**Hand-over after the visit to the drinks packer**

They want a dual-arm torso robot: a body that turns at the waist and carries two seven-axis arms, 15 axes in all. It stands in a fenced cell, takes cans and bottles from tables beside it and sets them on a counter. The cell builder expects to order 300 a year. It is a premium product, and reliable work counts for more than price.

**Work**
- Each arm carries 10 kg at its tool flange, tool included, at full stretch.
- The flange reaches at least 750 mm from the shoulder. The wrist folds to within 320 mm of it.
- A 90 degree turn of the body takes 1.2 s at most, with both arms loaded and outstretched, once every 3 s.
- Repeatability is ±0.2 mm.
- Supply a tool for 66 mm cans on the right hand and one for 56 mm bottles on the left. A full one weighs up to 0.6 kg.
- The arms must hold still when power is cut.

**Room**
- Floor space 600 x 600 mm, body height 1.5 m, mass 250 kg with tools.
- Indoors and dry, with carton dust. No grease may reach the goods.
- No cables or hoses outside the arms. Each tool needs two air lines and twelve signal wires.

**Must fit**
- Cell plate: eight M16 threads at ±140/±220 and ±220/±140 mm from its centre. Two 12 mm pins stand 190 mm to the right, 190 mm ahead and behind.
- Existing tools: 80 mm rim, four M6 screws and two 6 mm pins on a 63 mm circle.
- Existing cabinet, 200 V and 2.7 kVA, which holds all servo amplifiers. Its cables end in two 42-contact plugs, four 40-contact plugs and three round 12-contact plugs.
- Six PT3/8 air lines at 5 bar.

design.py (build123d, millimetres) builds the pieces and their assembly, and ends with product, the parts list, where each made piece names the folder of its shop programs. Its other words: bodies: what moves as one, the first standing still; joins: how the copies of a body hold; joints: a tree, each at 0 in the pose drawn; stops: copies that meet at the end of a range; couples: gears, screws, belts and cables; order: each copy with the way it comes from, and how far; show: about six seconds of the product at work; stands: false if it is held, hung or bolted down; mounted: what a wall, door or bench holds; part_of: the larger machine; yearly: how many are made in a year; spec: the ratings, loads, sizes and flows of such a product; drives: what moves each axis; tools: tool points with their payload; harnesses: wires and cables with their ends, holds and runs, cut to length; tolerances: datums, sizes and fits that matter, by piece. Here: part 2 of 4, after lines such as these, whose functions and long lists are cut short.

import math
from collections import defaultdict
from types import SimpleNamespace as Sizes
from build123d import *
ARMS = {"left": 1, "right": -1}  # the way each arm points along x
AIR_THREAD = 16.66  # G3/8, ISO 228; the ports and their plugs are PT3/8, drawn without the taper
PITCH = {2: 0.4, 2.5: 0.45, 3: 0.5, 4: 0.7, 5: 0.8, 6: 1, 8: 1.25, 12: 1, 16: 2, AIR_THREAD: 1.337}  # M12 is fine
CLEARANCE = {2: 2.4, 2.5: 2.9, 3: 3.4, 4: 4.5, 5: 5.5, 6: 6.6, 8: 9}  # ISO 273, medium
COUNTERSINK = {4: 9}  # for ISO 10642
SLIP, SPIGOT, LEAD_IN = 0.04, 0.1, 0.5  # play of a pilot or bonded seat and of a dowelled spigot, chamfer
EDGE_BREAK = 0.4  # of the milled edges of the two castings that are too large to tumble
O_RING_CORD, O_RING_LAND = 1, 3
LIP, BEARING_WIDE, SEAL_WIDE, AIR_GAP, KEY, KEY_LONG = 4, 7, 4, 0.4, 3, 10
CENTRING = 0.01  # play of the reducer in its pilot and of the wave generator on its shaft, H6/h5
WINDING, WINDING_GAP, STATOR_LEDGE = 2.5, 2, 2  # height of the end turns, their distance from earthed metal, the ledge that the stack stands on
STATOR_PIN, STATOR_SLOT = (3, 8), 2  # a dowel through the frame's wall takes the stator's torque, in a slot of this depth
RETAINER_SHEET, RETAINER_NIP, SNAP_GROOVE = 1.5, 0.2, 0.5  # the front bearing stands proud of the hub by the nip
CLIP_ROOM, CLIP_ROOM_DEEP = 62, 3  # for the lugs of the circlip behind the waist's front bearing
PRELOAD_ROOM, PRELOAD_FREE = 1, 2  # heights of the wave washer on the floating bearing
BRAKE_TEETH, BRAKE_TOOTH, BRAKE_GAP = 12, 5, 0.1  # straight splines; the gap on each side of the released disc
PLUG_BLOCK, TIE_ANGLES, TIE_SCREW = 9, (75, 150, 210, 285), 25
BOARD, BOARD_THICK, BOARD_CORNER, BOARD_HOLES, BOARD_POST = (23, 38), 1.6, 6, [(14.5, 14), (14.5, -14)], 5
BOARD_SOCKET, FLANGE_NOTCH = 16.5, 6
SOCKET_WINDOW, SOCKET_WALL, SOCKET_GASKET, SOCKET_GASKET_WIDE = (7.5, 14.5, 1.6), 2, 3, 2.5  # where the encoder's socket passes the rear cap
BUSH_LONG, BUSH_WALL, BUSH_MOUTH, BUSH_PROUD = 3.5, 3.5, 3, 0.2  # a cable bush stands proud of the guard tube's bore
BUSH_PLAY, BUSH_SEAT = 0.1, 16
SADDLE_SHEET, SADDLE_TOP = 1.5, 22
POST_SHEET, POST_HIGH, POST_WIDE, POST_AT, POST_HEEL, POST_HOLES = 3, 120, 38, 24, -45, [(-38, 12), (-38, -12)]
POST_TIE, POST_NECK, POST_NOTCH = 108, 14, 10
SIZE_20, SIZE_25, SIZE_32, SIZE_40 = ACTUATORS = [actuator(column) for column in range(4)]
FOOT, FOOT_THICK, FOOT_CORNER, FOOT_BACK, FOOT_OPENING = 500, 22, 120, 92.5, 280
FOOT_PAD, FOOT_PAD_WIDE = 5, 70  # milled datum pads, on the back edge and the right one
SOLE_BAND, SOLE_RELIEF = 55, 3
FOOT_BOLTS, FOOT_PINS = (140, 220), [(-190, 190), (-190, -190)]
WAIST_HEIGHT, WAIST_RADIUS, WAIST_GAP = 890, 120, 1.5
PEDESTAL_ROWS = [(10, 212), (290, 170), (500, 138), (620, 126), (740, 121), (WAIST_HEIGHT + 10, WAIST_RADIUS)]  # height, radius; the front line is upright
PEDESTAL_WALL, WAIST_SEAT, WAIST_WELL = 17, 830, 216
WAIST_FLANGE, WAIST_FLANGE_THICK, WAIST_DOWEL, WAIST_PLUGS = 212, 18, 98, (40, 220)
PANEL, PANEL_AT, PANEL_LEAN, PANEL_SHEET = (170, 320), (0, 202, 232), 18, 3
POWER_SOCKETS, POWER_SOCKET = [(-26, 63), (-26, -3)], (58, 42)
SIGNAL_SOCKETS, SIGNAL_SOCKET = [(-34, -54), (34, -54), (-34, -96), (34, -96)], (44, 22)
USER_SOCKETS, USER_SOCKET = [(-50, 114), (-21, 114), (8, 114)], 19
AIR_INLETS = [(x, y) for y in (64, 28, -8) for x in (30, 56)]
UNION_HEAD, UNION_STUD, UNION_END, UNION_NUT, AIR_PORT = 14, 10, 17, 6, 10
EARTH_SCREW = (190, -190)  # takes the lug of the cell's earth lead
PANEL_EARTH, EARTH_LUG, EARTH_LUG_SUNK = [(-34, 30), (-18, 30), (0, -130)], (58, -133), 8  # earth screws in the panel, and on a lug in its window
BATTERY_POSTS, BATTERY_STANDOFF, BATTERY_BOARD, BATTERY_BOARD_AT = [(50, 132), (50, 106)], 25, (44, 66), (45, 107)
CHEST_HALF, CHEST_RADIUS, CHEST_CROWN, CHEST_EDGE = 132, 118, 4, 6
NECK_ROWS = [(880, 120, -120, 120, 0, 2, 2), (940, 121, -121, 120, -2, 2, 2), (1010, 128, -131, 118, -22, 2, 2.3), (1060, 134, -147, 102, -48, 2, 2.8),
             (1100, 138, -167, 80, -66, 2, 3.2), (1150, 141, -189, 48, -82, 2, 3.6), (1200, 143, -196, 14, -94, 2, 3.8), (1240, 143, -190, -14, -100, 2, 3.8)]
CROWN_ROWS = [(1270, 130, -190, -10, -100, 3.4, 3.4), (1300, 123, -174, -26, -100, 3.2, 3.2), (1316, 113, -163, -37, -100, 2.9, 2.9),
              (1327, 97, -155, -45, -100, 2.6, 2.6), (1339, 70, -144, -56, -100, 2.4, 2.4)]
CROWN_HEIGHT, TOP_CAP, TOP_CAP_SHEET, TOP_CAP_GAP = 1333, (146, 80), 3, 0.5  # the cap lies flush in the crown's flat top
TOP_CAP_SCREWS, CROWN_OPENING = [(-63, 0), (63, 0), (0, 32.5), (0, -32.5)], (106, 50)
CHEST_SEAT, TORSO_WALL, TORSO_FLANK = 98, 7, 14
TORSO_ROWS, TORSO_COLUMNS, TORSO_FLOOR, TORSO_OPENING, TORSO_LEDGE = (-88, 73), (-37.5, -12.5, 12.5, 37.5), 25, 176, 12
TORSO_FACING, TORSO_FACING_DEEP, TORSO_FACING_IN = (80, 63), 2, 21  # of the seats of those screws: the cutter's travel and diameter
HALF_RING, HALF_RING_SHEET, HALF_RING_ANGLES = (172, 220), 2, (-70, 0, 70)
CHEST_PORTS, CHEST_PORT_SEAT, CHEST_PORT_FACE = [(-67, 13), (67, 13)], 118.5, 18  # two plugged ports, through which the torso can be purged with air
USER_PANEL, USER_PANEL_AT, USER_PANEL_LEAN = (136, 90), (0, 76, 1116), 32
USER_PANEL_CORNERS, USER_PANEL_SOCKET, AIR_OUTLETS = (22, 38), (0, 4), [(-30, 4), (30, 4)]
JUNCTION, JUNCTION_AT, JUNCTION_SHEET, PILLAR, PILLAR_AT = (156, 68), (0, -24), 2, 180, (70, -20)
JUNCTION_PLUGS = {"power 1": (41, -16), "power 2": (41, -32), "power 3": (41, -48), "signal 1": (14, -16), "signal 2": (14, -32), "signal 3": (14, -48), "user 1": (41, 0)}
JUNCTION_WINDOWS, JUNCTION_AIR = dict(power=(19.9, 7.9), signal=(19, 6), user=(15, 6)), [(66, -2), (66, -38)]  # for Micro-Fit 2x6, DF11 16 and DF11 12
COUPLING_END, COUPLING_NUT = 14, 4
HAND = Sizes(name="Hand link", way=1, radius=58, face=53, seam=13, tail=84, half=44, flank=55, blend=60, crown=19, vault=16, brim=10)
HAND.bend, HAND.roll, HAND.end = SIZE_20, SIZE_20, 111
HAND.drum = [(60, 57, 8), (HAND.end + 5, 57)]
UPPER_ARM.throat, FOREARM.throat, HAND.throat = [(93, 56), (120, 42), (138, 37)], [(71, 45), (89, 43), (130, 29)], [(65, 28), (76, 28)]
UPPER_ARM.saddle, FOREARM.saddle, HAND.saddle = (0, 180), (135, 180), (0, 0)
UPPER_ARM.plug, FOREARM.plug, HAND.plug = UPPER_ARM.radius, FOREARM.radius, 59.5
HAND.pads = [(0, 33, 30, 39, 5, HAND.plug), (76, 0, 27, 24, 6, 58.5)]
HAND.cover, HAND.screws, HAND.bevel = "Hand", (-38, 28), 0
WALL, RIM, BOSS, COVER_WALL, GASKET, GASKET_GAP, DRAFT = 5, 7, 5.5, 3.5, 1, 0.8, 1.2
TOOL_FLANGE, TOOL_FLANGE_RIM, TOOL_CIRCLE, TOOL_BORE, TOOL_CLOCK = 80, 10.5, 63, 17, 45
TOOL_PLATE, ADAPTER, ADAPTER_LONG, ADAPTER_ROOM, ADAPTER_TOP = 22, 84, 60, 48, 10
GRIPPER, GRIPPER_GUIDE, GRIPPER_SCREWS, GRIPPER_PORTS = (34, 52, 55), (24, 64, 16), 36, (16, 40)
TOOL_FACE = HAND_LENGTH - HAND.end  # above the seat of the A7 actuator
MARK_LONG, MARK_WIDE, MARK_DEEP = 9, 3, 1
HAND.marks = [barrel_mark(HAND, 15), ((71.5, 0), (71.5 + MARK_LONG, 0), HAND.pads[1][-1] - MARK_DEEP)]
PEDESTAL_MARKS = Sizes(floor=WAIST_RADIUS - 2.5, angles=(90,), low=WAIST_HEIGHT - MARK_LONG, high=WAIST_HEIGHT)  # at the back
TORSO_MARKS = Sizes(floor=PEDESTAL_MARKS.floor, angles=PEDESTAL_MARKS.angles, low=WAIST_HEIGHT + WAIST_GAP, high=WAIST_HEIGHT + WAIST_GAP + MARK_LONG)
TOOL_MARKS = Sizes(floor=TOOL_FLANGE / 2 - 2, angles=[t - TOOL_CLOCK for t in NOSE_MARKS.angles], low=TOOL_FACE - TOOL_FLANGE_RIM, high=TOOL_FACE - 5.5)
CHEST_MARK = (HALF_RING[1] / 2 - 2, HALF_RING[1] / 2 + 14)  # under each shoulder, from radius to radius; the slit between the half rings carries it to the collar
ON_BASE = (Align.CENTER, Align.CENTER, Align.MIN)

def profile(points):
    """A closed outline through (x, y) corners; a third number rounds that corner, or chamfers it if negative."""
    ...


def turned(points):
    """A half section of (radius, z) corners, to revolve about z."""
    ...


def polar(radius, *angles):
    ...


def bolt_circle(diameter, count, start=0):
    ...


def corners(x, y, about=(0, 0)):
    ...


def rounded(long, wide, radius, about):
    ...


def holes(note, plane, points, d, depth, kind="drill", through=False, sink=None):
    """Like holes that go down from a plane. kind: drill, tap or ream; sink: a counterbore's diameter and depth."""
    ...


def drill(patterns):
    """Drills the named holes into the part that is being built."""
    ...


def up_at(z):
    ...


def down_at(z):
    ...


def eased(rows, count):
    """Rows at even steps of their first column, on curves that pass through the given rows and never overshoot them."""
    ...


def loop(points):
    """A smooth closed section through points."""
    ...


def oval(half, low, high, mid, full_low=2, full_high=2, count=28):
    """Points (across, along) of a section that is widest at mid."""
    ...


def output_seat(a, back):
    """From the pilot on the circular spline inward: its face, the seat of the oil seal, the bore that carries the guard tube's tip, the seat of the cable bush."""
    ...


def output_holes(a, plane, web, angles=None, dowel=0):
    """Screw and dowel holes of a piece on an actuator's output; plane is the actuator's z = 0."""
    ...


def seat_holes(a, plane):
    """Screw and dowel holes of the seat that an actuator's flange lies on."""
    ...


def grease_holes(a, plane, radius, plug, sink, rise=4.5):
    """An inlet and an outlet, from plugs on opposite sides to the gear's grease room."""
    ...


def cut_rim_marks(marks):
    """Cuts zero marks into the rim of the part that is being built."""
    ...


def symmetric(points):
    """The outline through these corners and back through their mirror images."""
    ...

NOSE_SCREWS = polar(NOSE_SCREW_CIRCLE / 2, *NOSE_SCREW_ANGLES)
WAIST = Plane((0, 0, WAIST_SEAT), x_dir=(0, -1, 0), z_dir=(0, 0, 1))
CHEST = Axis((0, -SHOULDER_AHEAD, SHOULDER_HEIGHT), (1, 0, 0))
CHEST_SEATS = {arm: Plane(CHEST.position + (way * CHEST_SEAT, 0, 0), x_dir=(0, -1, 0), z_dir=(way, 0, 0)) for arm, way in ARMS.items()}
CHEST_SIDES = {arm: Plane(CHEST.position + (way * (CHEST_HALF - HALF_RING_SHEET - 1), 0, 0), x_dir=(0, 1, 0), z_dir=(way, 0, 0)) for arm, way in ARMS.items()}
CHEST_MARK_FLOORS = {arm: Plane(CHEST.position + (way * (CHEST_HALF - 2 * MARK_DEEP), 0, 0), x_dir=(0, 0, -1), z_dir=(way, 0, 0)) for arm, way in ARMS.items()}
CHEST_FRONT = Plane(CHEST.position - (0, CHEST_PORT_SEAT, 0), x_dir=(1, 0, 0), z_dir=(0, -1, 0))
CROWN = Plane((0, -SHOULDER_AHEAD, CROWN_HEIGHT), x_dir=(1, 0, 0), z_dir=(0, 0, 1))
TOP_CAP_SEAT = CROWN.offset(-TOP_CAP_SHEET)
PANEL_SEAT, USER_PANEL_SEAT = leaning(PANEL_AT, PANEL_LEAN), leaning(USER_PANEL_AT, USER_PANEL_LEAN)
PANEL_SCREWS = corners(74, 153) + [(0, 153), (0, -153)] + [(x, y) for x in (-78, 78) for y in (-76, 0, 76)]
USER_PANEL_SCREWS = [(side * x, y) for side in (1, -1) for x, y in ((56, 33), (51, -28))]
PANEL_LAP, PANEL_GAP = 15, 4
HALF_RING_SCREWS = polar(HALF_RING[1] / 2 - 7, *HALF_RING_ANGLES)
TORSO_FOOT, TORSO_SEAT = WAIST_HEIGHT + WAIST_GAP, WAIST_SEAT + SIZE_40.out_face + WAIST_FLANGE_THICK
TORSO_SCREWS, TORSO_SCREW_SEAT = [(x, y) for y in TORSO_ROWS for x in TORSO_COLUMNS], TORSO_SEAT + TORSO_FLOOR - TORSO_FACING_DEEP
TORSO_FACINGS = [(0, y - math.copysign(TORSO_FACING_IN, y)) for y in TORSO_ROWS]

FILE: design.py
JUNCTION_SEAT = up_at(TORSO_SEAT + PILLAR)
CHEST_WELL = SIZE_32.flange + 3


def pedestal_loft(wall=0):
    return Solid.make_loft([Wire.make_circle(r - wall, Plane((0, r - WAIST_RADIUS, z), x_dir=(0, 1, 0))) for z, r in eased(PEDESTAL_ROWS, 12)])


def pedestal_skin(stock=0):
    more = stock * math.tan(math.radians(DRAFT))
    with BuildPart() as part:
        with BuildSketch(up_at(-stock)):
            with Locations((0, FOOT_BACK)):
                RectangleRounded(FOOT + 2 * more, FOOT + 2 * more, FOOT_CORNER + more)
        extrude(amount=FOOT_THICK + stock, taper=DRAFT)
        with BuildSketch(up_at(-stock)):
            with Locations((0, FOOT_BACK)):
                with PolarLocations(FOOT / 2, 2, 90, 180):
                    Rectangle(2 * (FOOT_PAD + stock), FOOT_PAD_WIDE)
        extrude(amount=FOOT_THICK + stock)
        add(pedestal_loft())
        fillet(part.edges(Select.NEW), 12)
        split(bisect_by=up_at(WAIST_HEIGHT + stock), keep=Keep.BOTTOM)
        with BuildSketch(up_at(SOLE_RELIEF)):
            with Locations((0, FOOT_BACK)):
                RectangleRounded(FOOT - 2 * SOLE_BAND, FOOT - 2 * SOLE_BAND, FOOT_CORNER - SOLE_BAND)
        extrude(amount=-10, mode=Mode.SUBTRACT)
    return part.part


def pedestal_room():
    """The cored inside"""
    with BuildPart() as part:
        add(pedestal_loft(PEDESTAL_WALL))
        split(bisect_by=up_at(FOOT_THICK))
        split(bisect_by=up_at(WAIST_SEAT - SIZE_40.seat), keep=Keep.BOTTOM)
        with BuildSketch(PANEL_SEAT.offset(-PEDESTAL_WALL)):  # the wall behind the panel
            Rectangle(FOOT, PANEL[1] + 2 * (PANEL_GAP + PEDESTAL_WALL))
        extrude(amount=100, mode=Mode.SUBTRACT)
        with BuildSketch(PANEL_SEAT.offset(-PEDESTAL_WALL - 1)):
            RectangleRounded(PANEL[0] - 2 * PANEL_LAP, PANEL[1] - 2 * PANEL_LAP, 8)
        extrude(amount=PEDESTAL_WALL + 6)
        with BuildSketch(PANEL_SEAT.offset(-PEDESTAL_WALL)):
            with Locations(EARTH_LUG):
                Circle(16)
        extrude(amount=PEDESTAL_WALL - EARTH_LUG_SUNK, mode=Mode.SUBTRACT)
        with Locations((0, FOOT_BACK, -6)):
            Cylinder(FOOT_OPENING / 2, FOOT_THICK + 7, align=ON_BASE)
    return part.part


def panel_recess():
    with BuildPart() as part:
        with BuildSketch(PANEL_SEAT):
            RectangleRounded(PANEL[0] + 2 * PANEL_GAP, PANEL[1] + 2 * PANEL_GAP, 14)
        extrude(amount=60)
    return part.part


def pedestal_holes():
    sole = Plane((0, FOOT_BACK, 0), x_dir=(1, 0, 0), z_dir=(0, 0, -1))
    return seat_holes(SIZE_40, WAIST) | dict(bolts=holes("floor bolts", sole, corners(*FOOT_BOLTS) + corners(*FOOT_BOLTS[::-1]), 18, FOOT_THICK + 0.5, through=True),
                                             pins=holes("floor pins", sole, FOOT_PINS, 12, FOOT_THICK + 0.5, "ream", through=True),
                                             earth=holes("earth screw", sole, [EARTH_SCREW], 8, FOOT_THICK + 0.5, "tap", through=True),
                                             lug=holes("earth lug", PANEL_SEAT.offset(-EARTH_LUG_SUNK), [EARTH_LUG], 4, PEDESTAL_WALL - EARTH_LUG_SUNK, "tap", through=True),
                                             panel=holes("panel screws", PANEL_SEAT, PANEL_SCREWS, 5, 11, "tap"))


def waist_edge(z, way):
    """Half section of what the chamfer takes from a rim at the waist; way: toward the metal."""
    inner, reach = WAIST_RADIUS - EDGE_BREAK, 2
    return turned([(inner - reach, z - way * reach), (inner + reach, z - way * reach), (inner + reach, z + way * reach)])


def make_pedestal():
    a = SIZE_40
    with BuildPart() as part:
        add(pedestal_skin())
        chamfer(part.faces().sort_by(Axis.Z)[0].outer_wire().edges(), EDGE_BREAK)
        revolve(waist_edge(WAIST_HEIGHT, -1), mode=Mode.SUBTRACT)
        add([pedestal_room(), panel_recess()], mode=Mode.SUBTRACT)
        revolve(WAIST.location * turned([(0, 60), (WAIST_WELL / 2, 60), (WAIST_WELL / 2, 0), (a.body / 2, 0, -0.4), (a.body / 2, -a.seat - 1), (0, -a.seat - 1)]), mode=Mode.SUBTRACT)
        cut_rim_marks(PEDESTAL_MARKS)
        drill(pedestal_holes())
    return part.part


def torso_loft(rows, wall=0):
    return Solid.make_loft([loop([(x, y, z) for x, y in oval(half - wall, front + wall, back - wall, *rest)]) for z, half, front, back, *rest in eased(rows, 2 * len(rows) - 2)])


def user_pad(inset=0):
    """The outline of the user panel's pad, rounder below than above."""
    half, high = USER_PANEL[0] / 2 - inset, USER_PANEL[1] / 2 - inset
    upper, lower = (max(radius - inset, 14) for radius in USER_PANEL_CORNERS)
    return profile([(half, high, upper), (-half, high, upper), (-half, -high, lower), (half, -high, lower)])


def torso_skin(stock=0):
    """The barrel of the chest, blended into the leaning neck below and the crown above."""
    reach = CHEST_HALF + 48
    with BuildPart() as part:
        with BuildSketch(Plane(CHEST.position, x_dir=(1, 0, 0), z_dir=(0, 1, 0))):
            with BuildLine():
                Polyline((-reach, CHEST_RADIUS - CHEST_CROWN), (-reach, 0), (reach, 0), (reach, CHEST_RADIUS - CHEST_CROWN))
                Spline((reach, CHEST_RADIUS - CHEST_CROWN), (0, CHEST_RADIUS + CHEST_CROWN), (-reach, CHEST_RADIUS - CHEST_CROWN))
            make_face()
        revolve(axis=CHEST)
        for rows, blend in ((NECK_ROWS, 25), (CROWN_ROWS, 20)):
            add(torso_loft(rows))
            fillet(part.edges(Select.NEW), blend)
        Box(2 * CHEST_HALF, 1000, 3000, mode=Mode.INTERSECT)
        fillet([edge for flank in part.faces().filter_by(Plane.YZ) for edge in flank.edges()], CHEST_EDGE)
        with BuildSketch(USER_PANEL_SEAT.offset(stock)):
            add(user_pad())
        extrude(amount=-22 - stock)
        split(bisect_by=up_at(TORSO_FOOT - stock))
        split(bisect_by=CROWN.offset(stock), keep=Keep.BOTTOM)
    return part.part


def torso_room():
    """The cored inside"""
    inside, cup = CHEST_HALF - TORSO_FLANK, CHEST_SEAT - SIZE_32.seat
    with BuildPart() as part:
        add(torso_loft(CROWN_ROWS, TORSO_WALL + 3).split(TOP_CAP_SEAT.offset(-13), Keep.BOTTOM))
        with Locations(Plane.YZ.shift_origin(CHEST.position)):
            Cylinder(CHEST_RADIUS - TORSO_WALL + 2, 2 * inside + 2)
        add(torso_loft(NECK_ROWS, TORSO_WALL))
        with Locations((0, 0, TORSO_SEAT + TORSO_FLOOR)):
            Box(2 * inside, 1000, 1000, align=ON_BASE, mode=Mode.INTERSECT)
        with Locations(*[seat.offset(cup - CHEST_SEAT) for seat in CHEST_SEATS.values()]):
            Cylinder(CHEST_WELL / 2 + TORSO_WALL + 1, 50, align=ON_BASE, mode=Mode.SUBTRACT)
        with BuildSketch(up_at(WAIST_HEIGHT - 12)):
            Circle(TORSO_OPENING / 2)
            with Locations((0, sum(TORSO_ROWS) / 2)):
                Rectangle(WAIST_FLANGE, TORSO_ROWS[1] - TORSO_ROWS[0] - 2 * TORSO_LEDGE, mode=Mode.INTERSECT)
        extrude(amount=60)
        with BuildSketch(CROWN.offset(8)):
            SlotOverall(*CROWN_OPENING)
        extrude(amount=-60)
        with BuildSketch(USER_PANEL_SEAT.offset(4)):
            add(user_pad(PANEL_LAP))
        extrude(amount=-40)
    return part.part


def torso_holes():
    found = dict(waist=holes("waist flange screws", up_at(TORSO_SCREW_SEAT), TORSO_SCREWS, CLEARANCE[8], TORSO_SCREW_SEAT - TORSO_SEAT, through=True),
                 waist_dowel=holes("waist flange dowel", down_at(TORSO_SEAT), polar(WAIST_DOWEL, 90), 6, 6, "ream"),
                 crown=holes("top cap screws", TOP_CAP_SEAT, TOP_CAP_SCREWS, 4, 8.5, "tap"),
                 panel=holes("panel screws", USER_PANEL_SEAT, USER_PANEL_SCREWS, 4, 8.5, "tap"),
                 ports=holes("purge ports", CHEST_FRONT, CHEST_PORTS, AIR_THREAD, 8, "tap", through=True))
    for arm in ARMS:
        found |= {f"{arm} {name}": h for name, h in seat_holes(SIZE_32, CHEST_SEATS[arm]).items()}
        found[f"{arm} rings"] = holes("half ring screws", CHEST_SIDES[arm], HALF_RING_SCREWS + [(-x, -y) for x, y in HALF_RING_SCREWS], 3, 7, "tap")
    return found


def make_torso():
    a, side = SIZE_32, CHEST_HALF - HALF_RING_SHEET - 1 - CHEST_SEAT
    flank, recess = CHEST_HALF - CHEST_SEAT, HALF_RING[1] / 2 + 0.5
    well = [(0, flank + 1), (recess + EDGE_BREAK + 1, flank + 1), (recess, flank - EDGE_BREAK), (recess, side),
            (CHEST_WELL / 2, side), (CHEST_WELL / 2, 0), (a.body / 2, 0, -0.4), (a.body / 2, -a.seat - 1), (0, -a.seat - 1)]
    with BuildPart() as part:
        add(torso_skin())
        add(torso_room(), mode=Mode.SUBTRACT)
        revolve(waist_edge(TORSO_FOOT, 1), mode=Mode.SUBTRACT)
        revolve(turned([(0, TORSO_FOOT - 1), (WAIST_FLANGE / 2 + 1.4, TORSO_FOOT - 1), (WAIST_FLANGE / 2, TORSO_FOOT + 0.4), (WAIST_FLANGE / 2, TORSO_SEAT), (0, TORSO_SEAT)]), mode=Mode.SUBTRACT)
        revolve([seat.location * turned(well) for seat in CHEST_SEATS.values()], CHEST, mode=Mode.SUBTRACT)
        with Locations(*[CHEST_FRONT.location * Pos(*spot) for spot in CHEST_PORTS]):
            Cylinder(CHEST_PORT_FACE / 2, 5, rotation=(0, 0, 90), align=ON_BASE, mode=Mode.SUBTRACT)
        extrude(TOP_CAP_SEAT * top_cap_outline(TOP_CAP_GAP), TOP_CAP_SHEET + 1, mode=Mode.SUBTRACT)
        with BuildSketch(up_at(TORSO_SCREW_SEAT)):
            with Locations(*TORSO_FACINGS):
                SlotCenterToCenter(*TORSO_FACING)
        extrude(amount=TORSO_FACING_DEEP + 1, mode=Mode.SUBTRACT)
        with BuildSketch(*CHEST_MARK_FLOORS.values()):
            SlotCenterPoint((sum(CHEST_MARK) / 2, 0), (CHEST_MARK[1], 0), MARK_WIDE)
        extrude(amount=5, mode=Mode.SUBTRACT)
        cut_rim_marks(TORSO_MARKS)
        drill(torso_holes())
    return part.part


def waist_flange_section():
    a, top = SIZE_40, SIZE_40.out_face + WAIST_FLANGE_THICK
    rim, hub = (WAIST_FLANGE - SPIGOT) / 2, a.output / 2 + 3
    return [(rim, top, -1), (rim, a.relief + 1, -LEAD_IN), (hub, a.relief + 1), (hub, a.out_face - 1.5), *output_seat(a, top)[:-2], (a.bush / 2, top, -0.3)]


def both_arms(*points):
    return [(way * x, y) for way in ARMS.values() for x, y in points]


def waist_flange_holes():
    a, top = SIZE_40, SIZE_40.out_face + WAIST_FLANGE_THICK
    face, as_torso = up_at(top), Plane((0, 0, top), x_dir=(0, 1, 0), z_dir=(0, 0, 1))
    return dict(output=holes("output screws", face, polar(a.output_circle / 2, *a.output_angles), CLEARANCE[a.screw], WAIST_FLANGE_THICK, through=True, sink=(11, 7)),
                output_dowel=holes("output dowel", face, polar(a.output_circle / 2, 0), a.screw, WAIST_FLANGE_THICK, "ream", through=True),
                torso=holes("torso screws", as_torso, TORSO_SCREWS, 8, top - a.relief - 1, "tap", through=True),
                dowel=holes("torso dowel", face, polar(WAIST_DOWEL, 0), 6, top - a.relief - 1, "ream", through=True),
                grease=holes("grease inlet and outlet", face, polar(a.grease_radius, *WAIST_PLUGS), a.plug, WAIST_FLANGE_THICK, "tap", through=True),
                pillars=holes("pillars", as_torso, both_arms(PILLAR_AT), 6, 9, "tap"),
                post=holes("harness post screws", face, POST_HOLES, 4, 8, "tap"))


def make_turned(section, patterns=None):
    """A round piece from its half section and its holes."""
    with BuildPart() as part:
        revolve(turned(section))
        if patterns:
            drill(patterns)
    return part.part


def make_waist_flange():
    """Between the waist gear and the torso"""
    return make_turned(waist_flange_section(), waist_flange_holes())


def top_cap_outline(gap=0):
    with BuildSketch() as sketch:
        SlotOverall(TOP_CAP[0] + 2 * gap, TOP_CAP[1] + 2 * gap)
    return sketch.sketch.face()


def top_cap_holes():
    return dict(screws=holes("screw holes", up_at(TOP_CAP_SHEET), TOP_CAP_SCREWS, CLEARANCE[4], TOP_CAP_SHEET, through=True))


def make_top_cap():
    with BuildPart() as part:
        extrude(top_cap_outline(), TOP_CAP_SHEET)
        with Locations(*[(x, y, TOP_CAP_SHEET) for x, y in TOP_CAP_SCREWS]):
            CounterSinkHole(CLEARANCE[4] / 2, COUNTERSINK[4] / 2, counter_sink_angle=90)
    return part.part


def half_ring_outline():
    with BuildSketch() as sketch:
        Circle(HALF_RING[1] / 2)
        Circle(HALF_RING[0] / 2, mode=Mode.SUBTRACT)
        split(bisect_by=Plane.YZ.offset(0.5))
        with Locations(*HALF_RING_SCREWS):
            Circle(CLEARANCE[3] / 2, mode=Mode.SUBTRACT)
    return sketch.sketch.face()


def make_half_ring():
    with BuildPart() as part:
        extrude(half_ring_outline(), HALF_RING_SHEET)
    return part.part


def socket_screws(kind, at):
    """Where the screws of a panel socket stand."""
    if kind == "signal":
        return [(at[0] + side * (SIGNAL_SOCKET[0] / 2 + 5), at[1]) for side in (1, -1)]
    return corners(POWER_SOCKET[0] / 2 + 5, POWER_SOCKET[1] / 2 - 2, at) if kind == "power" else corners(USER_SOCKET / 2, USER_SOCKET / 2, at)


BASE_SOCKETS, TORSO_SOCKETS = dict(power=POWER_SOCKETS, signal=SIGNAL_SOCKETS, user=USER_SOCKETS), dict(user=[USER_PANEL_SOCKET])


def panel_holes(sockets, air):
    return dict(sockets=holes("socket screws", up_at(PANEL_SHEET), [p for kind, spots in sockets.items() for at in spots for p in socket_screws(kind, at)], 3, PANEL_SHEET, "tap", through=True),
                air=holes("air unions", up_at(PANEL_SHEET), air, AIR_THREAD, PANEL_SHEET, "tap", through=True))


def base_panel_holes():
    return panel_holes(BASE_SOCKETS, AIR_INLETS) | dict(earth=holes("earth screws", up_at(PANEL_SHEET), PANEL_EARTH, 4, PANEL_SHEET, "tap", through=True))


def base_panel_outline():
    with BuildSketch() as sketch:
        RectangleRounded(*PANEL, 10)
        for spots, size in ((POWER_SOCKETS, POWER_SOCKET), (SIGNAL_SOCKETS, SIGNAL_SOCKET)):
            with Locations(*spots):
                RectangleRounded(size[0] - 3, size[1] - 3, 2, mode=Mode.SUBTRACT)
        for spots, d in ((USER_SOCKETS, 15), (PANEL_SCREWS, CLEARANCE[5]), (BATTERY_POSTS, CLEARANCE[3])):
            with Locations(*spots):
                Circle(d / 2, mode=Mode.SUBTRACT)
    return sketch.sketch.face()


def make_base_panel():
    with BuildPart() as part:
        extrude(base_panel_outline(), PANEL_SHEET)
        drill(base_panel_holes())
    return part.part


def panel_gasket_outline():
    with BuildSketch() as sketch:
        RectangleRounded(*PANEL, 10)
        RectangleRounded(PANEL[0] - 2 * PANEL_LAP, PANEL[1] - 2 * PANEL_LAP, 8, mode=Mode.SUBTRACT)
        with Locations(*PANEL_SCREWS):
            Circle(CLEARANCE[5] / 2, mode=Mode.SUBTRACT)
    return sketch.sketch.face()


def make_panel_gasket():
    """Squeezed by 20%"""
    with BuildPart() as part:
        extrude(panel_gasket_outline(), GASKET)
    return part.part


def user_panel_outline():
    with BuildSketch() as sketch:
        add(user_pad(1))
        for spots, d in ((TORSO_SOCKETS["user"], 15), (USER_PANEL_SCREWS, CLEARANCE[4])):
            with Locations(*spots):
                Circle(d / 2, mode=Mode.SUBTRACT)
    return sketch.sketch.face()


def make_user_panel():
    with BuildPart() as part:
        extrude(user_panel_outline(), PANEL_SHEET)
        drill(panel_holes(TORSO_SOCKETS, AIR_OUTLETS))
    return part.part


def make_socket_housing(kind):
    """The bought shell of a panel connector."""
    size = dict(power=POWER_SOCKET, signal=SIGNAL_SOCKET).get(kind)
    with BuildPart() as part:
        with BuildSketch():
            RectangleRounded(*((size[0] + 19, size[1] + 4) if size else (USER_SOCKET + 7,) * 2), 3)
        extrude(amount=3)
        for shrink, mode in ((0, Mode.ADD), (4, Mode.SUBTRACT)):
            with BuildSketch():
                RectangleRounded(size[0] - shrink, size[1] - shrink, 3) if size else Circle(9 - shrink / 2)
            extrude(amount=22 if size else 14, mode=mode)
        add(make_socket_insert(kind), mode=Mode.SUBTRACT)
        with Locations(*socket_screws(kind, (0, 0))):
            Hole(CLEARANCE[3] / 2)
    return part.part


def make_socket_insert(kind):
    """Its contact insert, held by a collar."""
    size = dict(power=POWER_SOCKET, signal=SIGNAL_SOCKET).get(kind)
    with BuildPart() as part:
        for shrink, start, long in ((4, -8, 20), (2, 4, 2)):
            with BuildSketch(up_at(start)):
                RectangleRounded(size[0] - shrink, size[1] - shrink, 3) if size else Circle(9 - shrink / 2)
            extrude(amount=long)
    return part.part


def make_air_union():
    """A threaded port outside, and a 4 mm push-in end inside."""
    with BuildPart() as part:
        with BuildSketch():
            RegularPolygon(10.5, 6, major_radius=False, rotation=30)
        extrude(amount=UNION_HEAD)
        revolve(turned([(0, 0), (AIR_THREAD / 2, 0), (AIR_THREAD / 2, -UNION_STUD), (5, -UNION_STUD), (5, -UNION_END), (0, -UNION_END)]))
        port = [(0, UNION_HEAD), (AIR_THREAD / 2, UNION_HEAD), (AIR_THREAD / 2, UNION_HEAD - AIR_PORT), (1.25, UNION_HEAD - AIR_PORT)]
        revolve(turned([*port, (1.25, 10 - UNION_END), (2, 10 - UNION_END), (2, -UNION_END), (0, -UNION_END)]), mode=Mode.SUBTRACT)
    return part.part


def make_union_nut():
    with BuildPart() as part:
        with BuildSketch():
            RegularPolygon(10.5, 6, major_radius=False, rotation=30)
            Circle(AIR_THREAD / 2, mode=Mode.SUBTRACT)
        extrude(amount=-UNION_NUT)
    return part.part


def make_air_plug():
    with BuildPart() as part:
        revolve(turned([(0, 2), (AIR_THREAD / 2, 2, -1), (AIR_THREAD / 2, 2 - AIR_PORT), (0, 2 - AIR_PORT)]))
        with BuildSketch(up_at(2)):
            RegularPolygon(4, 6, major_radius=False)
        extrude(amount=-5, mode=Mode.SUBTRACT)
    return part.part


BATTERY_HOLES = [(x - BATTERY_BOARD_AT[0], BATTERY_BOARD_AT[1] - y) for x, y in BATTERY_POSTS]


def make_battery_board():
    """Keeps the encoders' turn counts while the cabinet is off"""
    with BuildPart() as part:
        with BuildSketch():
            Rectangle(*BATTERY_BOARD)
            with Locations(*BATTERY_HOLES):
                Circle(1.6, mode=Mode.SUBTRACT)
            with Locations((-4, 23.2), (-16, -23.2)):  # pegs of the cell holder
                Circle(1.3, mode=Mode.SUBTRACT)
        extrude(amount=BOARD_THICK)
    return part.part


def make_harness_post():
    """The harness is tied to it below and above the waist"""
    t = POST_SHEET
    with BuildPart() as part:
        side = [(POST_HEEL, 0), (-POST_AT + t, 0, 2 * t), (-POST_AT + t, POST_HIGH), (-POST_AT, POST_HIGH), (-POST_AT, t, t), (POST_HEEL, t)]
        extrude(Plane.XZ * profile(side), POST_WIDE / 2, both=True)
        with Locations(*[(-POST_AT, way * POST_WIDE / 2, POST_TIE) for way in (1, -1)]):  # notches for the tie
            Box(4 * t, POST_WIDE - POST_NECK, POST_NOTCH, mode=Mode.SUBTRACT)
        with Locations(*POST_HOLES):
            Hole(CLEARANCE[4] / 2)
    return part.part


def junction_outline():
    with BuildSketch() as sketch:
        with Locations(JUNCTION_AT):
            RectangleRounded(*JUNCTION, 5)
        Circle(TORSO_OPENING / 2 - 2, mode=Mode.INTERSECT)  # the torso is lowered over it
        for name, spot in JUNCTION_PLUGS.items():
            with Locations(*both_arms(spot)):
                Rectangle(*JUNCTION_WINDOWS[name.split()[0]], mode=Mode.SUBTRACT)
        for spots, d in ((JUNCTION_AIR, 12.5), ([PILLAR_AT], CLEARANCE[6])):
            with Locations(*both_arms(*spots)):
                Circle(d / 2, mode=Mode.SUBTRACT)
    return sketch.sketch.face()


def make_junction_plate():
    """Holds the plugs and hose couplings at which each arm's harness parts from the body's"""
    with BuildPart() as part:
        extrude(junction_outline(), JUNCTION_SHEET)
    return part.part


def make_hexagon(across, bore, long):
    with BuildPart() as part:
        with BuildSketch():
            RegularPolygon(across / 2, 6, major_radius=False)
            if bore:
                Circle(bore / 2, mode=Mode.SUBTRACT)
        extrude(amount=long)
    return part.part


PILLAR_THREAD = holes("thread", up_at(PILLAR), [(0, 0)], 6, 12, "tap")


def make_pillar():
    with BuildPart() as part:
        add(make_hexagon(13, 0, PILLAR))
        Cylinder(3, 16)
        drill(dict(thread=PILLAR_THREAD))
    return part.part


def make_coupling():
    """A push-in end for a 4 mm hose on each side of the plate."""
    end = COUPLING_END
    with BuildPart() as part:
        revolve(turned([(2, -end), (6, -end), (6, end), (2, end), (2, end - 10), (1.25, end - 10), (1.25, 10 - end), (2, 10 - end)]))
        add(make_hexagon(14, 12, COUPLING_NUT))
    return part.part


# ================================================================ actuators
def frame_section(a):
    """Bolt flange, motor housing, dividing wall and bearing hub."""
    front, rear, wall, ledge = a.bearing / 2, a.rear_seat / 2, a.gear_face - a.wall, a.stator / 2 - STATOR_LEDGE
    mouth = a.snap_face if a.snap else a.snap_face - CLIP_ROOM_DEEP  # of the oil seal's seat
    room = [] if a.snap else [(CLIP_ROOM / 2, a.snap_face), (CLIP_ROOM / 2, mouth)]
    return [(a.seal / 2 - 1, a.rear_floor), (rear, a.rear_floor), (rear, a.hub_back, -LEAD_IN), (a.hub / 2, a.hub_back), (a.hub / 2, wall),
            (ledge, wall), (ledge, a.stack_front), (a.stator / 2, a.stack_front), (a.stator / 2, a.frame_back, -LEAD_IN),
            (a.spigot / 2, a.frame_back, -LEAD_IN), (a.spigot / 2, -a.sunk), (a.flange / 2, -a.sunk), (a.flange / 2, a.flange_top, -LEAD_IN),
            (a.body / 2, a.flange_top, -0.3), (a.body / 2, a.gear_face), (a.nose / 2, a.gear_face), (a.nose / 2, a.nose_face), (front, a.nose_face, -LEAD_IN),
            (front, a.snap_face), *room, (a.seal / 2, mouth, -LEAD_IN), (a.seal / 2, a.seal_floor), (a.seal / 2 - 1, a.seal_floor)]


def stator_pin_seat(a, radius):
    """A plane across the stator's pin, at this distance from the axis."""
    return Plane((-radius, 0, a.stack_front - a.stack + 2), x_dir=(0, 1, 0), z_dir=(-1, 0, 0))


def frame_holes(a):
    """All frames of the smallest size are alike, and have the threads for A7's nose cap."""
    nose = dict(nose=holes("nose cap screws", up_at(a.flange_top), NOSE_SCREWS, 2.5, 5, "tap")) if a is HAND.roll else {}
    return dict(nose, flange=holes("flange screws", up_at(a.flange_top), bolt_circle(a.flange_circle, 12, 15), CLEARANCE[a.screw], a.flange_top + a.sunk, through=True),
                dowel=holes("flange dowel", up_at(a.flange_top), polar(a.flange_circle / 2, 0), a.screw, a.flange_top + a.sunk, "ream", through=True),
                reducer=holes("reducer screws", up_at(a.gear_face), bolt_circle(a.ring_circle, 12), a.screw, a.ring_screw - a.ring + 2 * PITCH[a.screw], "tap"),
                retainer=holes("retainer screws", up_at(a.nose_face), bolt_circle(a.retainer_circle, 4), a.retainer_screw, 5.5, "tap"),
                ties=holes("cap screws", down_at(a.frame_back), polar(a.tie_radius, *TIE_ANGLES), a.tie, 11, "tap"),
                pin=holes("stator pin", stator_pin_seat(a, a.body / 2), [(0, 0)], STATOR_PIN[0], (a.body - a.stator) / 2 + 0.5, "ream", through=True))


def flange_notches(a):
    """Each notch's place, and the way that it opens."""
    return [(x, y, math.degrees(math.atan2(y, x))) for x, y in frame_holes(a)["flange"].points]

def make_frame(a):
    with BuildPart() as part:
        revolve(turned(frame_section(a)))
        if a.notch:
            with BuildSketch(up_at(a.screw_face)):
                with Locations(*[Pos(x, y) * Rot(0, 0, way) * Pos(5, 0) for x, y, way in flange_notches(a)]):
                    SlotCenterToCenter(10, FLANGE_NOTCH)
            extrude(amount=a.notch, mode=Mode.SUBTRACT)
        drill(frame_holes(a))
    return part.part


def retainer_outline(a):
    with BuildSketch() as sketch:
        Circle(a.nose / 2)
        Circle(a.bearing / 2 - 1.8, mode=Mode.SUBTRACT)
        with Locations(*frame_holes(a)["retainer"].points):
            Circle(CLEARANCE[a.retainer_screw] / 2, mode=Mode.SUBTRACT)
    return sketch.sketch.face()


def make_retainer(a):
    """Clamps the front bearing's outer ring on its shoulder, against the wave generator's thrust."""
    with BuildPart() as part:
        extrude(retainer_outline(a), RETAINER_SHEET)
    return part.part


def shaft_section(a):
    seat, slim, (clip, groove) = a.shaft / 2 + 0.005, (a.shaft - SLIP) / 2, a.circlip  # bearing seats k5
    pilot, root, snap_back = (a.shaft_flange - CENTRING) / 2, a.snap_groove[1] / 2, a.snap_face - a.snap_groove[0]
    return [(a.shaft_bore / 2, a.brake_back - 1), (slim, a.brake_back - 1, -LEAD_IN), (slim, a.clip_face - clip - 0.1), (groove / 2, a.clip_face - clip - 0.1), (groove / 2, a.clip_face),
            (slim, a.clip_face), (slim, a.hub_back), (seat, a.hub_back + 0.5), (seat, snap_back), (root, snap_back), (root, a.snap_face), (seat, a.snap_face),
            (seat, a.hub_front), (a.shaft / 2 + 1.8, a.hub_front), (a.shaft / 2 + 1.8, a.wave_face - 4), (pilot, a.wave_face - 4), (pilot, a.wave_face, -0.3), (a.shaft_bore / 2, a.wave_face)]


def shaft_holes(a):
    return dict(wave=holes("wave generator screws", up_at(a.wave_face), bolt_circle(a.wave_circle, 4, 45), 3, 4, "tap", through=True))


def key_seat(a):
    """The floor of the keyway; the key drives the rotor and the brake's hub."""
    return Plane((a.shaft / 2 - KEY / 2, 0, a.motor_back - 3), x_dir=(0, 0, 1), z_dir=(1, 0, 0))


def make_shaft(a):
    with BuildPart() as part:
        revolve(turned(shaft_section(a)))
        with BuildSketch(key_seat(a)):
            SlotOverall(KEY_LONG, KEY)
        extrude(amount=KEY, mode=Mode.SUBTRACT)
        drill(shaft_holes(a))
    return part.part


def make_key():
    with BuildPart() as part:
        with BuildSketch():
            SlotOverall(KEY_LONG, KEY)
        extrude(amount=KEY)
    return part.part


def cap_section(a):
    """Its face lies all round on the brake's back, and its bore centres on the brake's boss."""
    return [(a.guard_head / 2, a.back), (a.body / 2 - 0.2, a.back, -LEAD_IN), (a.body / 2 - 0.2, a.cap_face), (a.encoder_room / 2, a.cap_face, -0.3),
            (a.encoder_room / 2, a.cap_floor), (a.guard_head / 2, a.cap_floor, -0.3)]


def board_bay(a):
    """The part of the encoder's room that takes the board."""
    start, end, half = a.board_at - 4, a.board_at + BOARD[0] + 1, BOARD[1] / 2 + 1
    return symmetric([(start, half, 4.5), (end - BOARD_CORNER, half, 4.5), (end, half - BOARD_CORNER, 4.5)])


def socket_window(a):
    return rounded(*SOCKET_WINDOW, (a.board_at + BOARD_SOCKET, 0))


def cap_notches(a):
    """Where each notch starts, its middle across, its width and its depth: two for the sockets of motor and brake, and a shallow one for the encoder's latch."""
    sockets = [(a.mouth - PLUG_BLOCK - 5, side * a.plug_side, 10, a.cap_face - a.back + 0.3) for side in (1, -1)]
    return sockets + [(a.board_at + BOARD_SOCKET - 10, 0, 16, a.cap_back - SOCKET_WALL)]


def cap_holes(a):
    found = dict(ties=holes("cap screws", down_at(a.back), polar(a.tie_radius, *TIE_ANGLES), CLEARANCE[a.tie], a.cap_face - a.back, through=True))
    return found if a.saddle else found | dict(post=holes("harness post screws", down_at(a.back), POST_HOLES, 4, a.cap_back, "tap", through=True))


def make_cap(a):
    """Shuts the code disc and its board into a room of their own."""
    with BuildPart() as part:
        revolve(turned(cap_section(a)))
        extrude(up_at(a.cap_floor) * board_bay(a), a.cap_face - a.cap_floor, mode=Mode.SUBTRACT)
        extrude(up_at(a.back) * socket_window(a), a.cap_back, mode=Mode.SUBTRACT)
        for start, across, wide, deep in cap_notches(a):
            with BuildSketch(up_at(a.back)):
                with Locations((start + 30, across)):
                    SlotOverall(60, wide)
            extrude(amount=deep, mode=Mode.SUBTRACT)
        drill(cap_holes(a))
    return part.part


def socket_gasket_outline():
    long, wide, radius = SOCKET_WINDOW
    with BuildSketch() as sketch:
        RectangleRounded(long + 2 * SOCKET_GASKET_WIDE, wide + 2 * SOCKET_GASKET_WIDE, radius + SOCKET_GASKET_WIDE)
        RectangleRounded(long, wide, radius, mode=Mode.SUBTRACT)
    return sketch.sketch.face()


def make_socket_gasket():
    """Self-adhesive closed-cell foam round the encoder's socket, squeezed by 37% between the cap and the board."""
    with BuildPart() as part:
        extrude(socket_gasket_outline(), SOCKET_GASKET)
    return part.part


def guard_section(a):
    end, seat, collar, floor = a.bush_floor - 0.5, (a.guard_head - SLIP) / 2, a.guard_head / 2 + 1, a.back + BUSH_LONG
    return [(a.cable_bore / 2, floor), (a.bush / 2, floor), (a.bush / 2, a.back, -0.3), (seat, a.back, -0.3), (seat, a.cap_floor), (collar, a.cap_floor), (collar, a.cap_floor + 1.5),
            (a.guard / 2, a.cap_floor + 1.5), (a.guard / 2, end, -0.4), (a.cable_bore / 2, end, -0.4)]


def make_guard_tube(a):
    """Keeps the harness off the motor shaft. Its head takes a cable bush and is bonded into the rear cap, and its tip runs in the next link."""
    return make_turned(guard_section(a))


def bush_section(a):
    bore, rim = a.cable_bore / 2 - BUSH_PROUD, (a.bush - BUSH_PLAY) / 2
    return [(bore, 0), (rim, 0), (rim, BUSH_LONG), (bore, BUSH_LONG, BUSH_MOUTH)]


def make_bush(a):
    """A nylon bell mouth at each end of a guard tube, on which the greased harness slides as it turns."""
    return make_turned(bush_section(a))


def saddle_outline(a, span):
    with BuildSketch() as sketch:
        SlotCenterToCenter(span, a.saddle_wide, rotation=90)
        Rectangle(a.tongue + 3, 6, align=(Align.MIN, Align.CENTER))
        with Locations((a.tongue + 3.5, 0)):
            Rectangle(2, 10)
        with Locations((0, span / 2), (0, -span / 2)):
            Circle(CLEARANCE[a.tie] / 2, mode=Mode.SUBTRACT)
    return sketch.sketch.face()


def cap_saddle_seat(a):
    return Plane(down_at(a.back).location * Pos(-a.saddle_at, 0))


def make_saddle(a):
    """A sheet bridge with a tongue, to which the harness is tied."""
    t, top, foot = SADDLE_SHEET, SADDLE_TOP / 2, a.saddle_span / 2 + a.saddle_wide
    side = [(top, a.saddle, 2 * t), (top, t, t), (foot, t), (foot, 0), (top - t, 0, 2 * t), (top - t, a.saddle - t, t)]
    with BuildPart() as part:
        extrude(Plane.YZ * profile(side + [(-y, *rest) for y, *rest in side[::-1]]), 2 * a.tongue, both=True)
        extrude(saddle_outline(a, a.saddle_span), a.saddle, mode=Mode.INTERSECT)
    return part.part


def raceway(a, gap):
    """The crossed rollers and their lip seal, drawn as a ridge on the inner ring"""
    r, z = a.output / 2 + gap, a.gear_face + 4 + a.ring / 4
    return [(r, z - a.ring / 6), (r + a.ring / 6, z), (r, z + a.ring / 6)]


def groove(inside, face, way):
    """The groove of an O-ring round this diameter, from its inner edge outward; it squeezes the cord by 22%."""
    r = (inside + O_RING_LAND + O_RING_CORD) / 2
    return [(r - 0.7, face), (r - 0.7, face + 0.78 * way), (r + 0.7, face + 0.78 * way), (r + 0.7, face)]


def make_flexspline(a):
    """The hat, with the outer ring of the crossed-roller bearing on its brim; drawn round and without teeth"""
    g, r, rim = a.gear_face, a.flexspline / 2, (a.body - CENTRING) / 2
    section = [(a.brim / 2, g), *groove(a.brim, g, 1), (rim, g, -LEAD_IN), (rim, g + a.ring), (a.output / 2 + 0.05, g + a.ring), *raceway(a, 0.05)[::-1], (a.output / 2 + 0.05, g + 3),
               (r, g + 3), (r, a.out_face - 0.5), (r - 0.6, a.out_face - 0.5), (r - 0.6, g + 2.4), (a.brim / 2, g + 2.4)]
    return make_turned(section, dict(screws=holes("screws", up_at(g + a.ring), bolt_circle(a.ring_circle, 12), CLEARANCE[a.screw], a.ring, through=True)))


def spline_holes(a):
    return dict(output=holes("output screws", up_at(a.out_face), polar(a.output_circle / 2, *a.output_angles), a.screw, 2 * a.screw + 2, "tap", through=True),
                dowel=holes("dowel", up_at(a.out_face), polar(a.output_circle / 2, 0), a.screw, a.dowel / 2 + 0.5, through=True))


def make_circular_spline(a):
    """The output, which is also the bearing's inner ring; its face has the groove for the O-ring."""
    r, o = a.flexspline / 2, a.out_face
    section = [(r + 2.5, a.gear_face + 4), ((a.output - SLIP) / 2, a.gear_face + 4), *raceway(a, -SLIP / 2), ((a.output - SLIP) / 2, o, -0.3),
               *groove(a.flexspline, o, -1)[::-1], (r + 0.05, o), (r + 0.05, o - 8), (r + 2.5, o - 8)]
    return make_turned(section, spline_holes(a))


def make_wave_generator(a):
    """The plug, whose nose runs in the output seal; drawn round and in one with its flexible bearing"""
    w, rim, r = a.wave_face, a.shaft_flange / 2, a.flexspline / 2 - 0.65
    section = [(a.shaft_bore / 2, w), (rim, w), (rim, w - 1.5), (r, w - 1.5), (r, a.out_face - 0.7), (rim + 0.5, a.out_face - 0.7), (rim + 0.5, w + 2.5),
               (a.shaft / 2, w + 2.5), (a.shaft / 2, a.out_face + SEAL_WIDE + 0.5, -LEAD_IN), (a.shaft_bore / 2, a.out_face + SEAL_WIDE + 0.5)]
    return make_turned(section, dict(screws=holes("screws", up_at(w + 2.5), shaft_holes(a)["wave"].points, CLEARANCE[3], 2.5, through=True)))


def make_ring(bore, outside, wide):
    return make_turned([(bore / 2, 0), (outside / 2, 0), (outside / 2, wide), (bore / 2, wide)])


def make_inner_ring(a):
    return make_ring(a.shaft, a.shaft + 3.8, BEARING_WIDE)


def make_outer_ring(a):
    """In one with the balls and shields"""
    r, rim, top = a.shaft / 2 + 1.92, a.bearing / 2, BEARING_WIDE
    return make_turned([(r, 0.3), (rim - 1.9, 0.3), (rim - 1.9, 0), (rim, 0), (rim, top), (rim - 1.9, top), (rim - 1.9, top - 0.3), (r, top - 0.3)])


def make_wave_washer(a):
    """Presses the floating outer ring rearward, and so preloads both bearings."""
    sheet, waves, _ = a.spring
    swing = (PRELOAD_ROOM - sheet) / 2 + 0.1
    rims = [loop([(*spot, swing * math.cos(k * math.pi / 4) + swing - 0.1) for k, spot in enumerate(bolt_circle(d, 8 * waves))]).edge() for d in (a.bearing - 4, a.bearing - 0.4)]
    with BuildPart() as part:
        extrude(Face.make_surface_from_curves(*rims), sheet, dir=(0, 0, 1))
    return part.part


def make_seal(shaft, seat):
    r, rim = shaft / 2, seat / 2 + 0.05
    return make_turned([(rim, 0), (rim, SEAL_WIDE), (rim - 1, SEAL_WIDE), (rim - 1, 1), (r + 1.4, 1), (r + 1.2, 3.4), (r - 0.1, 2.8), (r + 0.6, 0)])


def make_o_ring(inside):
    with BuildPart() as part:
        Torus((inside + O_RING_LAND + O_RING_CORD) / 2, O_RING_CORD / 2)
    return part.part


def plug_block(a, side):
    """The middle of the motor's (1) or the brake's (-1) socket."""
    return Vector(a.mouth - PLUG_BLOCK / 2, side * a.plug_side, a.brake_back - 0.5 - PLUG_BLOCK / 2)


def make_stator(a):
    """The wound stack; its leads pass through the brake in a sleeve and end in a Micro-Fit socket. Sleeve and socket insulate, but are one solid with the stack"""
    r, rim, front, back = a.stator_bore / 2, (a.stator + a.shrink) / 2, a.stack_front, a.stack_front - a.stack
    block, turns = plug_block(a, 1), a.stator / 2 - STATOR_LEDGE - WINDING_GAP
    with BuildPart() as part:
        revolve(turned([(r, back), (r + 1, back), (r + 1, back - WINDING), (turns, back - WINDING), (turns, back), (rim, back),
                        (rim, front), (turns, front), (turns, front + WINDING), (r + 1, front + WINDING), (r + 1, front), (r, front)]))
        with Locations(stator_pin_seat(a, a.stator / 2 - STATOR_SLOT - 0.2)):
            Box(STATOR_PIN[0] + SLIP, 2 * a.stack, 2 * STATOR_SLOT, align=ON_BASE, mode=Mode.SUBTRACT)
        with Locations(block):
            Cylinder(2.5, back - block.Z, align=ON_BASE)
            Box(PLUG_BLOCK, PLUG_BLOCK, PLUG_BLOCK)
            with Locations((2, 0)):
                Box(7.4, 7.2, 7.2, mode=Mode.SUBTRACT)
    return part.part


def make_keyed(a, section):
    with BuildPart() as part:
        revolve(turned(section))
        with Locations(key_seat(a)):
            Box(60, KEY, KEY + 0.1, align=ON_BASE, mode=Mode.SUBTRACT)
    return part.part


def make_rotor(a):
    """The magnets sit on a bell that reaches over the bearing hub."""
    r, rim, bell = a.shaft / 2, a.stator_bore / 2 - AIR_GAP, a.hub / 2 + 0.7
    return make_keyed(a, [(r, a.hub_back, -0.3), (r + 1.8, a.hub_back), (r + 2.4, a.hub_back - 1), (bell, a.hub_back - 1), (bell, a.stack_front), (rim, a.stack_front),
                          (rim, a.motor_back + WINDING), (rim - 2.5, a.motor_back + WINDING), (rim - 2.5, a.motor_back), (r + 4, a.motor_back), (r + 4, a.motor_back - 3), (r, a.motor_back - 3)])


def brake_splines(a, play=0):
    """One tooth stands over the keyway."""
    with BuildSketch() as sketch:
        Circle(a.shaft / 2 + 2.5 + play)
        with PolarLocations(a.shaft / 2 + 2.5, BRAKE_TEETH):
            Rectangle(3 + 2 * play, BRAKE_TOOTH + 2 * play)
    return sketch.sketch.face()


def make_brake_hub(a):
    """Keyed to the shaft, between the rotor and the circlip."""
    r, front = a.shaft / 2, a.motor_back - 3
    with BuildPart() as part:
        add(make_keyed(a, [(r, front, -0.3), (r + 5, front), (r + 5, a.clip_face), (r, a.clip_face)]))
        extrude(up_at(a.clip_face) * brake_splines(a), front - a.clip_face, mode=Mode.INTERSECT)
    return part.part


def make_brake_disc(a):
    """Slides on the hub's splines, so that the armature clamps it on the side plate with no thrust on the shaft."""
    with BuildPart() as part:
        with BuildSketch(up_at(a.motor_back - 6)):
            Circle(a.lining)
            add(brake_splines(a, SLIP), mode=Mode.SUBTRACT)
        extrude(amount=2)
    return part.part


def board_screws(a):
    return holes("board screws", down_at(a.brake_back - BOARD_POST), [(a.board_at + x, y) for x, y in BOARD_HOLES], 2.5, 5.5, "tap", through=True)


def make_brake(a):
    """Its back carries the dust seal, the encoder board and its own socket. Magnet, springs, armature and side plate are one solid, drawn released"""
    r, rim, z, back, face = a.brake_bore / 2, (a.stator - SLIP) / 2, a.motor_back, a.brake_back, a.cap_face
    plate, armature, seat, boss = z - 4 + BRAKE_GAP, z - 6 - BRAKE_GAP, a.dust_seal / 2, (a.encoder_room - SLIP) / 2
    with BuildPart() as part:
        revolve(turned([(r, back + SEAL_WIDE), (seat, back + SEAL_WIDE), (seat, back, -0.3), (boss, back), (boss, face), (a.body / 2 - 0.2, face), (a.body / 2 - 0.2, a.frame_back),
                        (rim, a.frame_back), (rim, z - 8), (rim - 1, z - 8), (rim - 1, z - WINDING_GAP), (r, z - WINDING_GAP),
                        (r, plate), (a.lining + 0.7, plate), (a.lining + 0.7, armature), (r, armature)]))
        with Locations(plug_block(a, 1)):
            Box(PLUG_BLOCK + 0.4, PLUG_BLOCK + 0.4, 80, mode=Mode.SUBTRACT)
        with Locations(plug_block(a, -1)):
            with Locations((0, 0, 1)):
                Box(PLUG_BLOCK, PLUG_BLOCK, PLUG_BLOCK + 2)
            with Locations((3, 0)):
                Box(6.4, 6.1, 4.8, mode=Mode.SUBTRACT)
        with Locations(*[(x, y, back - BOARD_POST) for x, y in board_screws(a).points]):
            Cylinder(2.3, BOARD_POST + face - back, align=ON_BASE)
        drill(dict(board=board_screws(a), ties=holes("cap screws", down_at(face), polar(a.tie_radius, *TIE_ANGLES), CLEARANCE[a.tie], 3, through=True)))
    return part.part


def make_snap_ring(a):
    (thick, wide), bore = a.snap, a.snap_groove[1]
    with BuildPart() as part:
        with BuildSketch():
            Circle(bore / 2 + wide)
            Circle(bore / 2, mode=Mode.SUBTRACT)
            Rectangle(a.shaft, 3, align=(Align.MAX, Align.CENTER), mode=Mode.SUBTRACT)
        extrude(amount=thick)
    return part.part


def make_circlip(a):
    (thick, bore), (back, lug) = a.circlip, a.clip_wide
    with BuildPart() as part:
        with BuildSketch():
            with Locations((back / 4, 0)):
                Circle(bore / 2 + 0.75 * back)
            with Locations(*polar((bore + lug) / 2 - 0.2, 168, 192)):
                Circle(lug / 2 + 0.2)
                Circle(1, mode=Mode.SUBTRACT)
            Circle(bore / 2, mode=Mode.SUBTRACT)
            Rectangle(a.shaft, 2, align=(Align.MAX, Align.CENTER), mode=Mode.SUBTRACT)
        extrude(amount=thick)
    return part.part


def make_code_disc(a):
    r, z = a.shaft / 2, a.brake_back - 1
    return make_turned([(r, z + 6, -0.3), (a.disc_hub / 2, z + 6, -LEAD_IN), (a.disc_hub / 2, z), (a.disc / 2, z), (a.disc / 2, z - 1), (a.shaft_bore / 2 + 0.5, z - 1), (a.shaft_bore / 2 + 0.5, z), (r, z)])


BOARD_OUTLINE = [(0, -BOARD[1] / 2), (BOARD[0] - BOARD_CORNER, -BOARD[1] / 2), (BOARD[0], BOARD_CORNER - BOARD[1] / 2),
                 (BOARD[0], BOARD[1] / 2 - BOARD_CORNER), (BOARD[0] - BOARD_CORNER, BOARD[1] / 2), (0, BOARD[1] / 2)]


def make_encoder_board():
    with BuildPart() as part:
        extrude(profile(BOARD_OUTLINE), BOARD_THICK)
        with Locations(*BOARD_HOLES):
            Hole(1.35)
    return part.part


# ================================================================ tool flange and gripper
TOOL_PIN_ANGLE, TOOL_DOWEL, TOOL_PLUGS = 60, 30, 150
TOOL_SCREWS, TOOL_PINS = bolt_circle(TOOL_CIRCLE, 4), polar(TOOL_CIRCLE / 2, TOOL_PIN_ANGLE, TOOL_PIN_ANGLE + 180)
GRIPPER_AT = TOOL_PLATE + ADAPTER_LONG
JAW_AT = GRIPPER_AT + GRIPPER[2] + GRIPPER_GUIDE[2]
HOSE_HOLE, HOSE_HOLE_AT, TOOL_SOCKET_AT, GRIPPER_PILOT = 14, 30, 34, 26
GROMMET = 9  # its bore grips the harness


def tool_flange_section():
    a, rim = SIZE_20, TOOL_FLANGE / 2 - 0.01  # 80 h7
    return [(rim, TOOL_FACE, -LEAD_IN), (rim, TOOL_FACE - TOOL_FLANGE_RIM), (a.output / 2 + 3, TOOL_FACE - TOOL_FLANGE_RIM), (a.output / 2 + 3, a.out_face - 1.5),
            *output_seat(a, TOOL_FACE)[:-3], (TOOL_BORE / 2, a.bush_floor, -0.4), (TOOL_BORE / 2, TOOL_FACE, -1)]


def tool_flange_holes():
    a, face = SIZE_20, up_at(TOOL_FACE)
    thick = TOOL_FACE - a.out_face
    found = output_holes(a, Plane.XY, TOOL_FACE, dowel=TOOL_DOWEL) | grease_holes(a, Plane(Rot(0, 0, TOOL_PLUGS - 90)), TOOL_FLANGE / 2, 4, (8, 0.5), 5.5)
    return found | dict(output=holes("output screws", face, polar(a.output_circle / 2, *a.output_angles), CLEARANCE[3], thick, through=True, sink=(6, 3.5)),
                        tool=holes("tool screws", face, TOOL_SCREWS, 6, thick + 2, "tap", through=True),  # tapped through
                        pins=holes("tool pins", face, TOOL_PINS, 6, 10, "ream"))


def make_tool_flange():
    with BuildPart() as part:
        revolve(turned(tool_flange_section()))
        cut_rim_marks(TOOL_MARKS)
        drill(tool_flange_holes())
    return part.part


TOOL_PLATE_SECTION = [(TOOL_BORE / 2, 0), (TOOL_FLANGE / 2, 0, -LEAD_IN), (TOOL_FLANGE / 2, TOOL_PLATE, -LEAD_IN), ((ADAPTER_ROOM - SLIP) / 2, TOOL_PLATE),
                      ((ADAPTER_ROOM - SLIP) / 2, TOOL_PLATE + 2, -LEAD_IN), (TOOL_BORE / 2, TOOL_PLATE + 2, -LEAD_IN)]
ADAPTER_SECTION = [(ADAPTER_ROOM / 2, 0, -LEAD_IN), (ADAPTER / 2, 0, -LEAD_IN), (ADAPTER / 2, ADAPTER_LONG, -1), ((GRIPPER_PILOT - SLIP) / 2, ADAPTER_LONG),
                   ((GRIPPER_PILOT - SLIP) / 2, ADAPTER_LONG + 2, -LEAD_IN), (10, ADAPTER_LONG + 2), (10, ADAPTER_LONG - ADAPTER_TOP), (ADAPTER_ROOM / 2, ADAPTER_LONG - ADAPTER_TOP)]


def tool_plate_holes():
    return dict(screws=holes("screw holes", down_at(0), TOOL_SCREWS, CLEARANCE[6], TOOL_PLATE, through=True),
                pins=holes("pin holes", down_at(0), [(x, -y) for x, y in TOOL_PINS], 6, 7, "ream"))


def make_tool_plate():
    return make_turned(TOOL_PLATE_SECTION, tool_plate_holes())


def adapter_holes():
    top, wall = up_at(ADAPTER_LONG), (ADAPTER - ADAPTER_ROOM) / 2 + 2
    return dict(screws=holes("screw holes", top, bolt_circle(TOOL_CIRCLE, 4, TOOL_CLOCK), CLEARANCE[6], ADAPTER_LONG, through=True, sink=(11, 11)),
                gripper=holes("gripper screws", top, bolt_circle(GRIPPER_SCREWS, 2, 90), CLEARANCE[5], ADAPTER_TOP, through=True),
                hoses=holes("hose hole", Plane((0, ADAPTER / 2, HOSE_HOLE_AT), x_dir=(0, 0, 1), z_dir=(0, 1, 0)), [(0, 0)], HOSE_HOLE, wall, through=True),
                socket=holes("socket thread", Plane((-ADAPTER / 2, 0, TOOL_SOCKET_AT), x_dir=(0, 0, 1), z_dir=(-1, 0, 0)), [(0, 0)], 12, wall, "tap", through=True, sink=(16, 2)))


def make_adapter():
    return make_turned(ADAPTER_SECTION, adapter_holes())


def make_grommet():
    return make_turned([(GROMMET / 2, 2), (TOOL_BORE / 2 + 2, 2), (TOOL_BORE / 2 + 2, 0), (TOOL_BORE / 2 + 0.1, 0), (TOOL_BORE / 2 + 0.1, -8, -1), (GROMMET / 2, -8)])


def make_tool_socket():
    return make_turned([(0, 2), (4.2, 2), (4.2, 6), (7.5, 6, -LEAD_IN), (7.5, 0), (6, 0), (6, -9), (0, -9)])


def gripper_holes():
    return dict(screws=holes("mounting", down_at(0), bolt_circle(GRIPPER_SCREWS, 2, 90), 5, 12, "tap", through=True),
                ports=holes("air ports", Plane((0, GRIPPER[1] / 2, 0), x_dir=(0, 0, 1), z_dir=(0, 1, 0)), [(z, 0) for z in GRIPPER_PORTS], 5, 6, "tap", through=True))


def guide_rivets():
    """They hold the guide on the gripper's cylinder."""
    return [Pos(0, way * 15, GRIPPER[2]) * make_turned([(0, 0), (2, 0), (4, 3), (0, 3)]) for way in (1, -1)]


def make_gripper():
    with BuildPart() as part:
        Box(*GRIPPER, align=ON_BASE)
        chamfer(part.edges().filter_by(Axis.Z), 2)
        with Locations(*corners(GRIPPER[0] / 2, 12)):  # grooves for switches
            Box(7, 4, GRIPPER[2], align=ON_BASE, mode=Mode.SUBTRACT)
        Cylinder(GRIPPER_PILOT / 2, 3, align=ON_BASE, mode=Mode.SUBTRACT)
        add(guide_rivets())
        drill(gripper_holes())
    return part.part
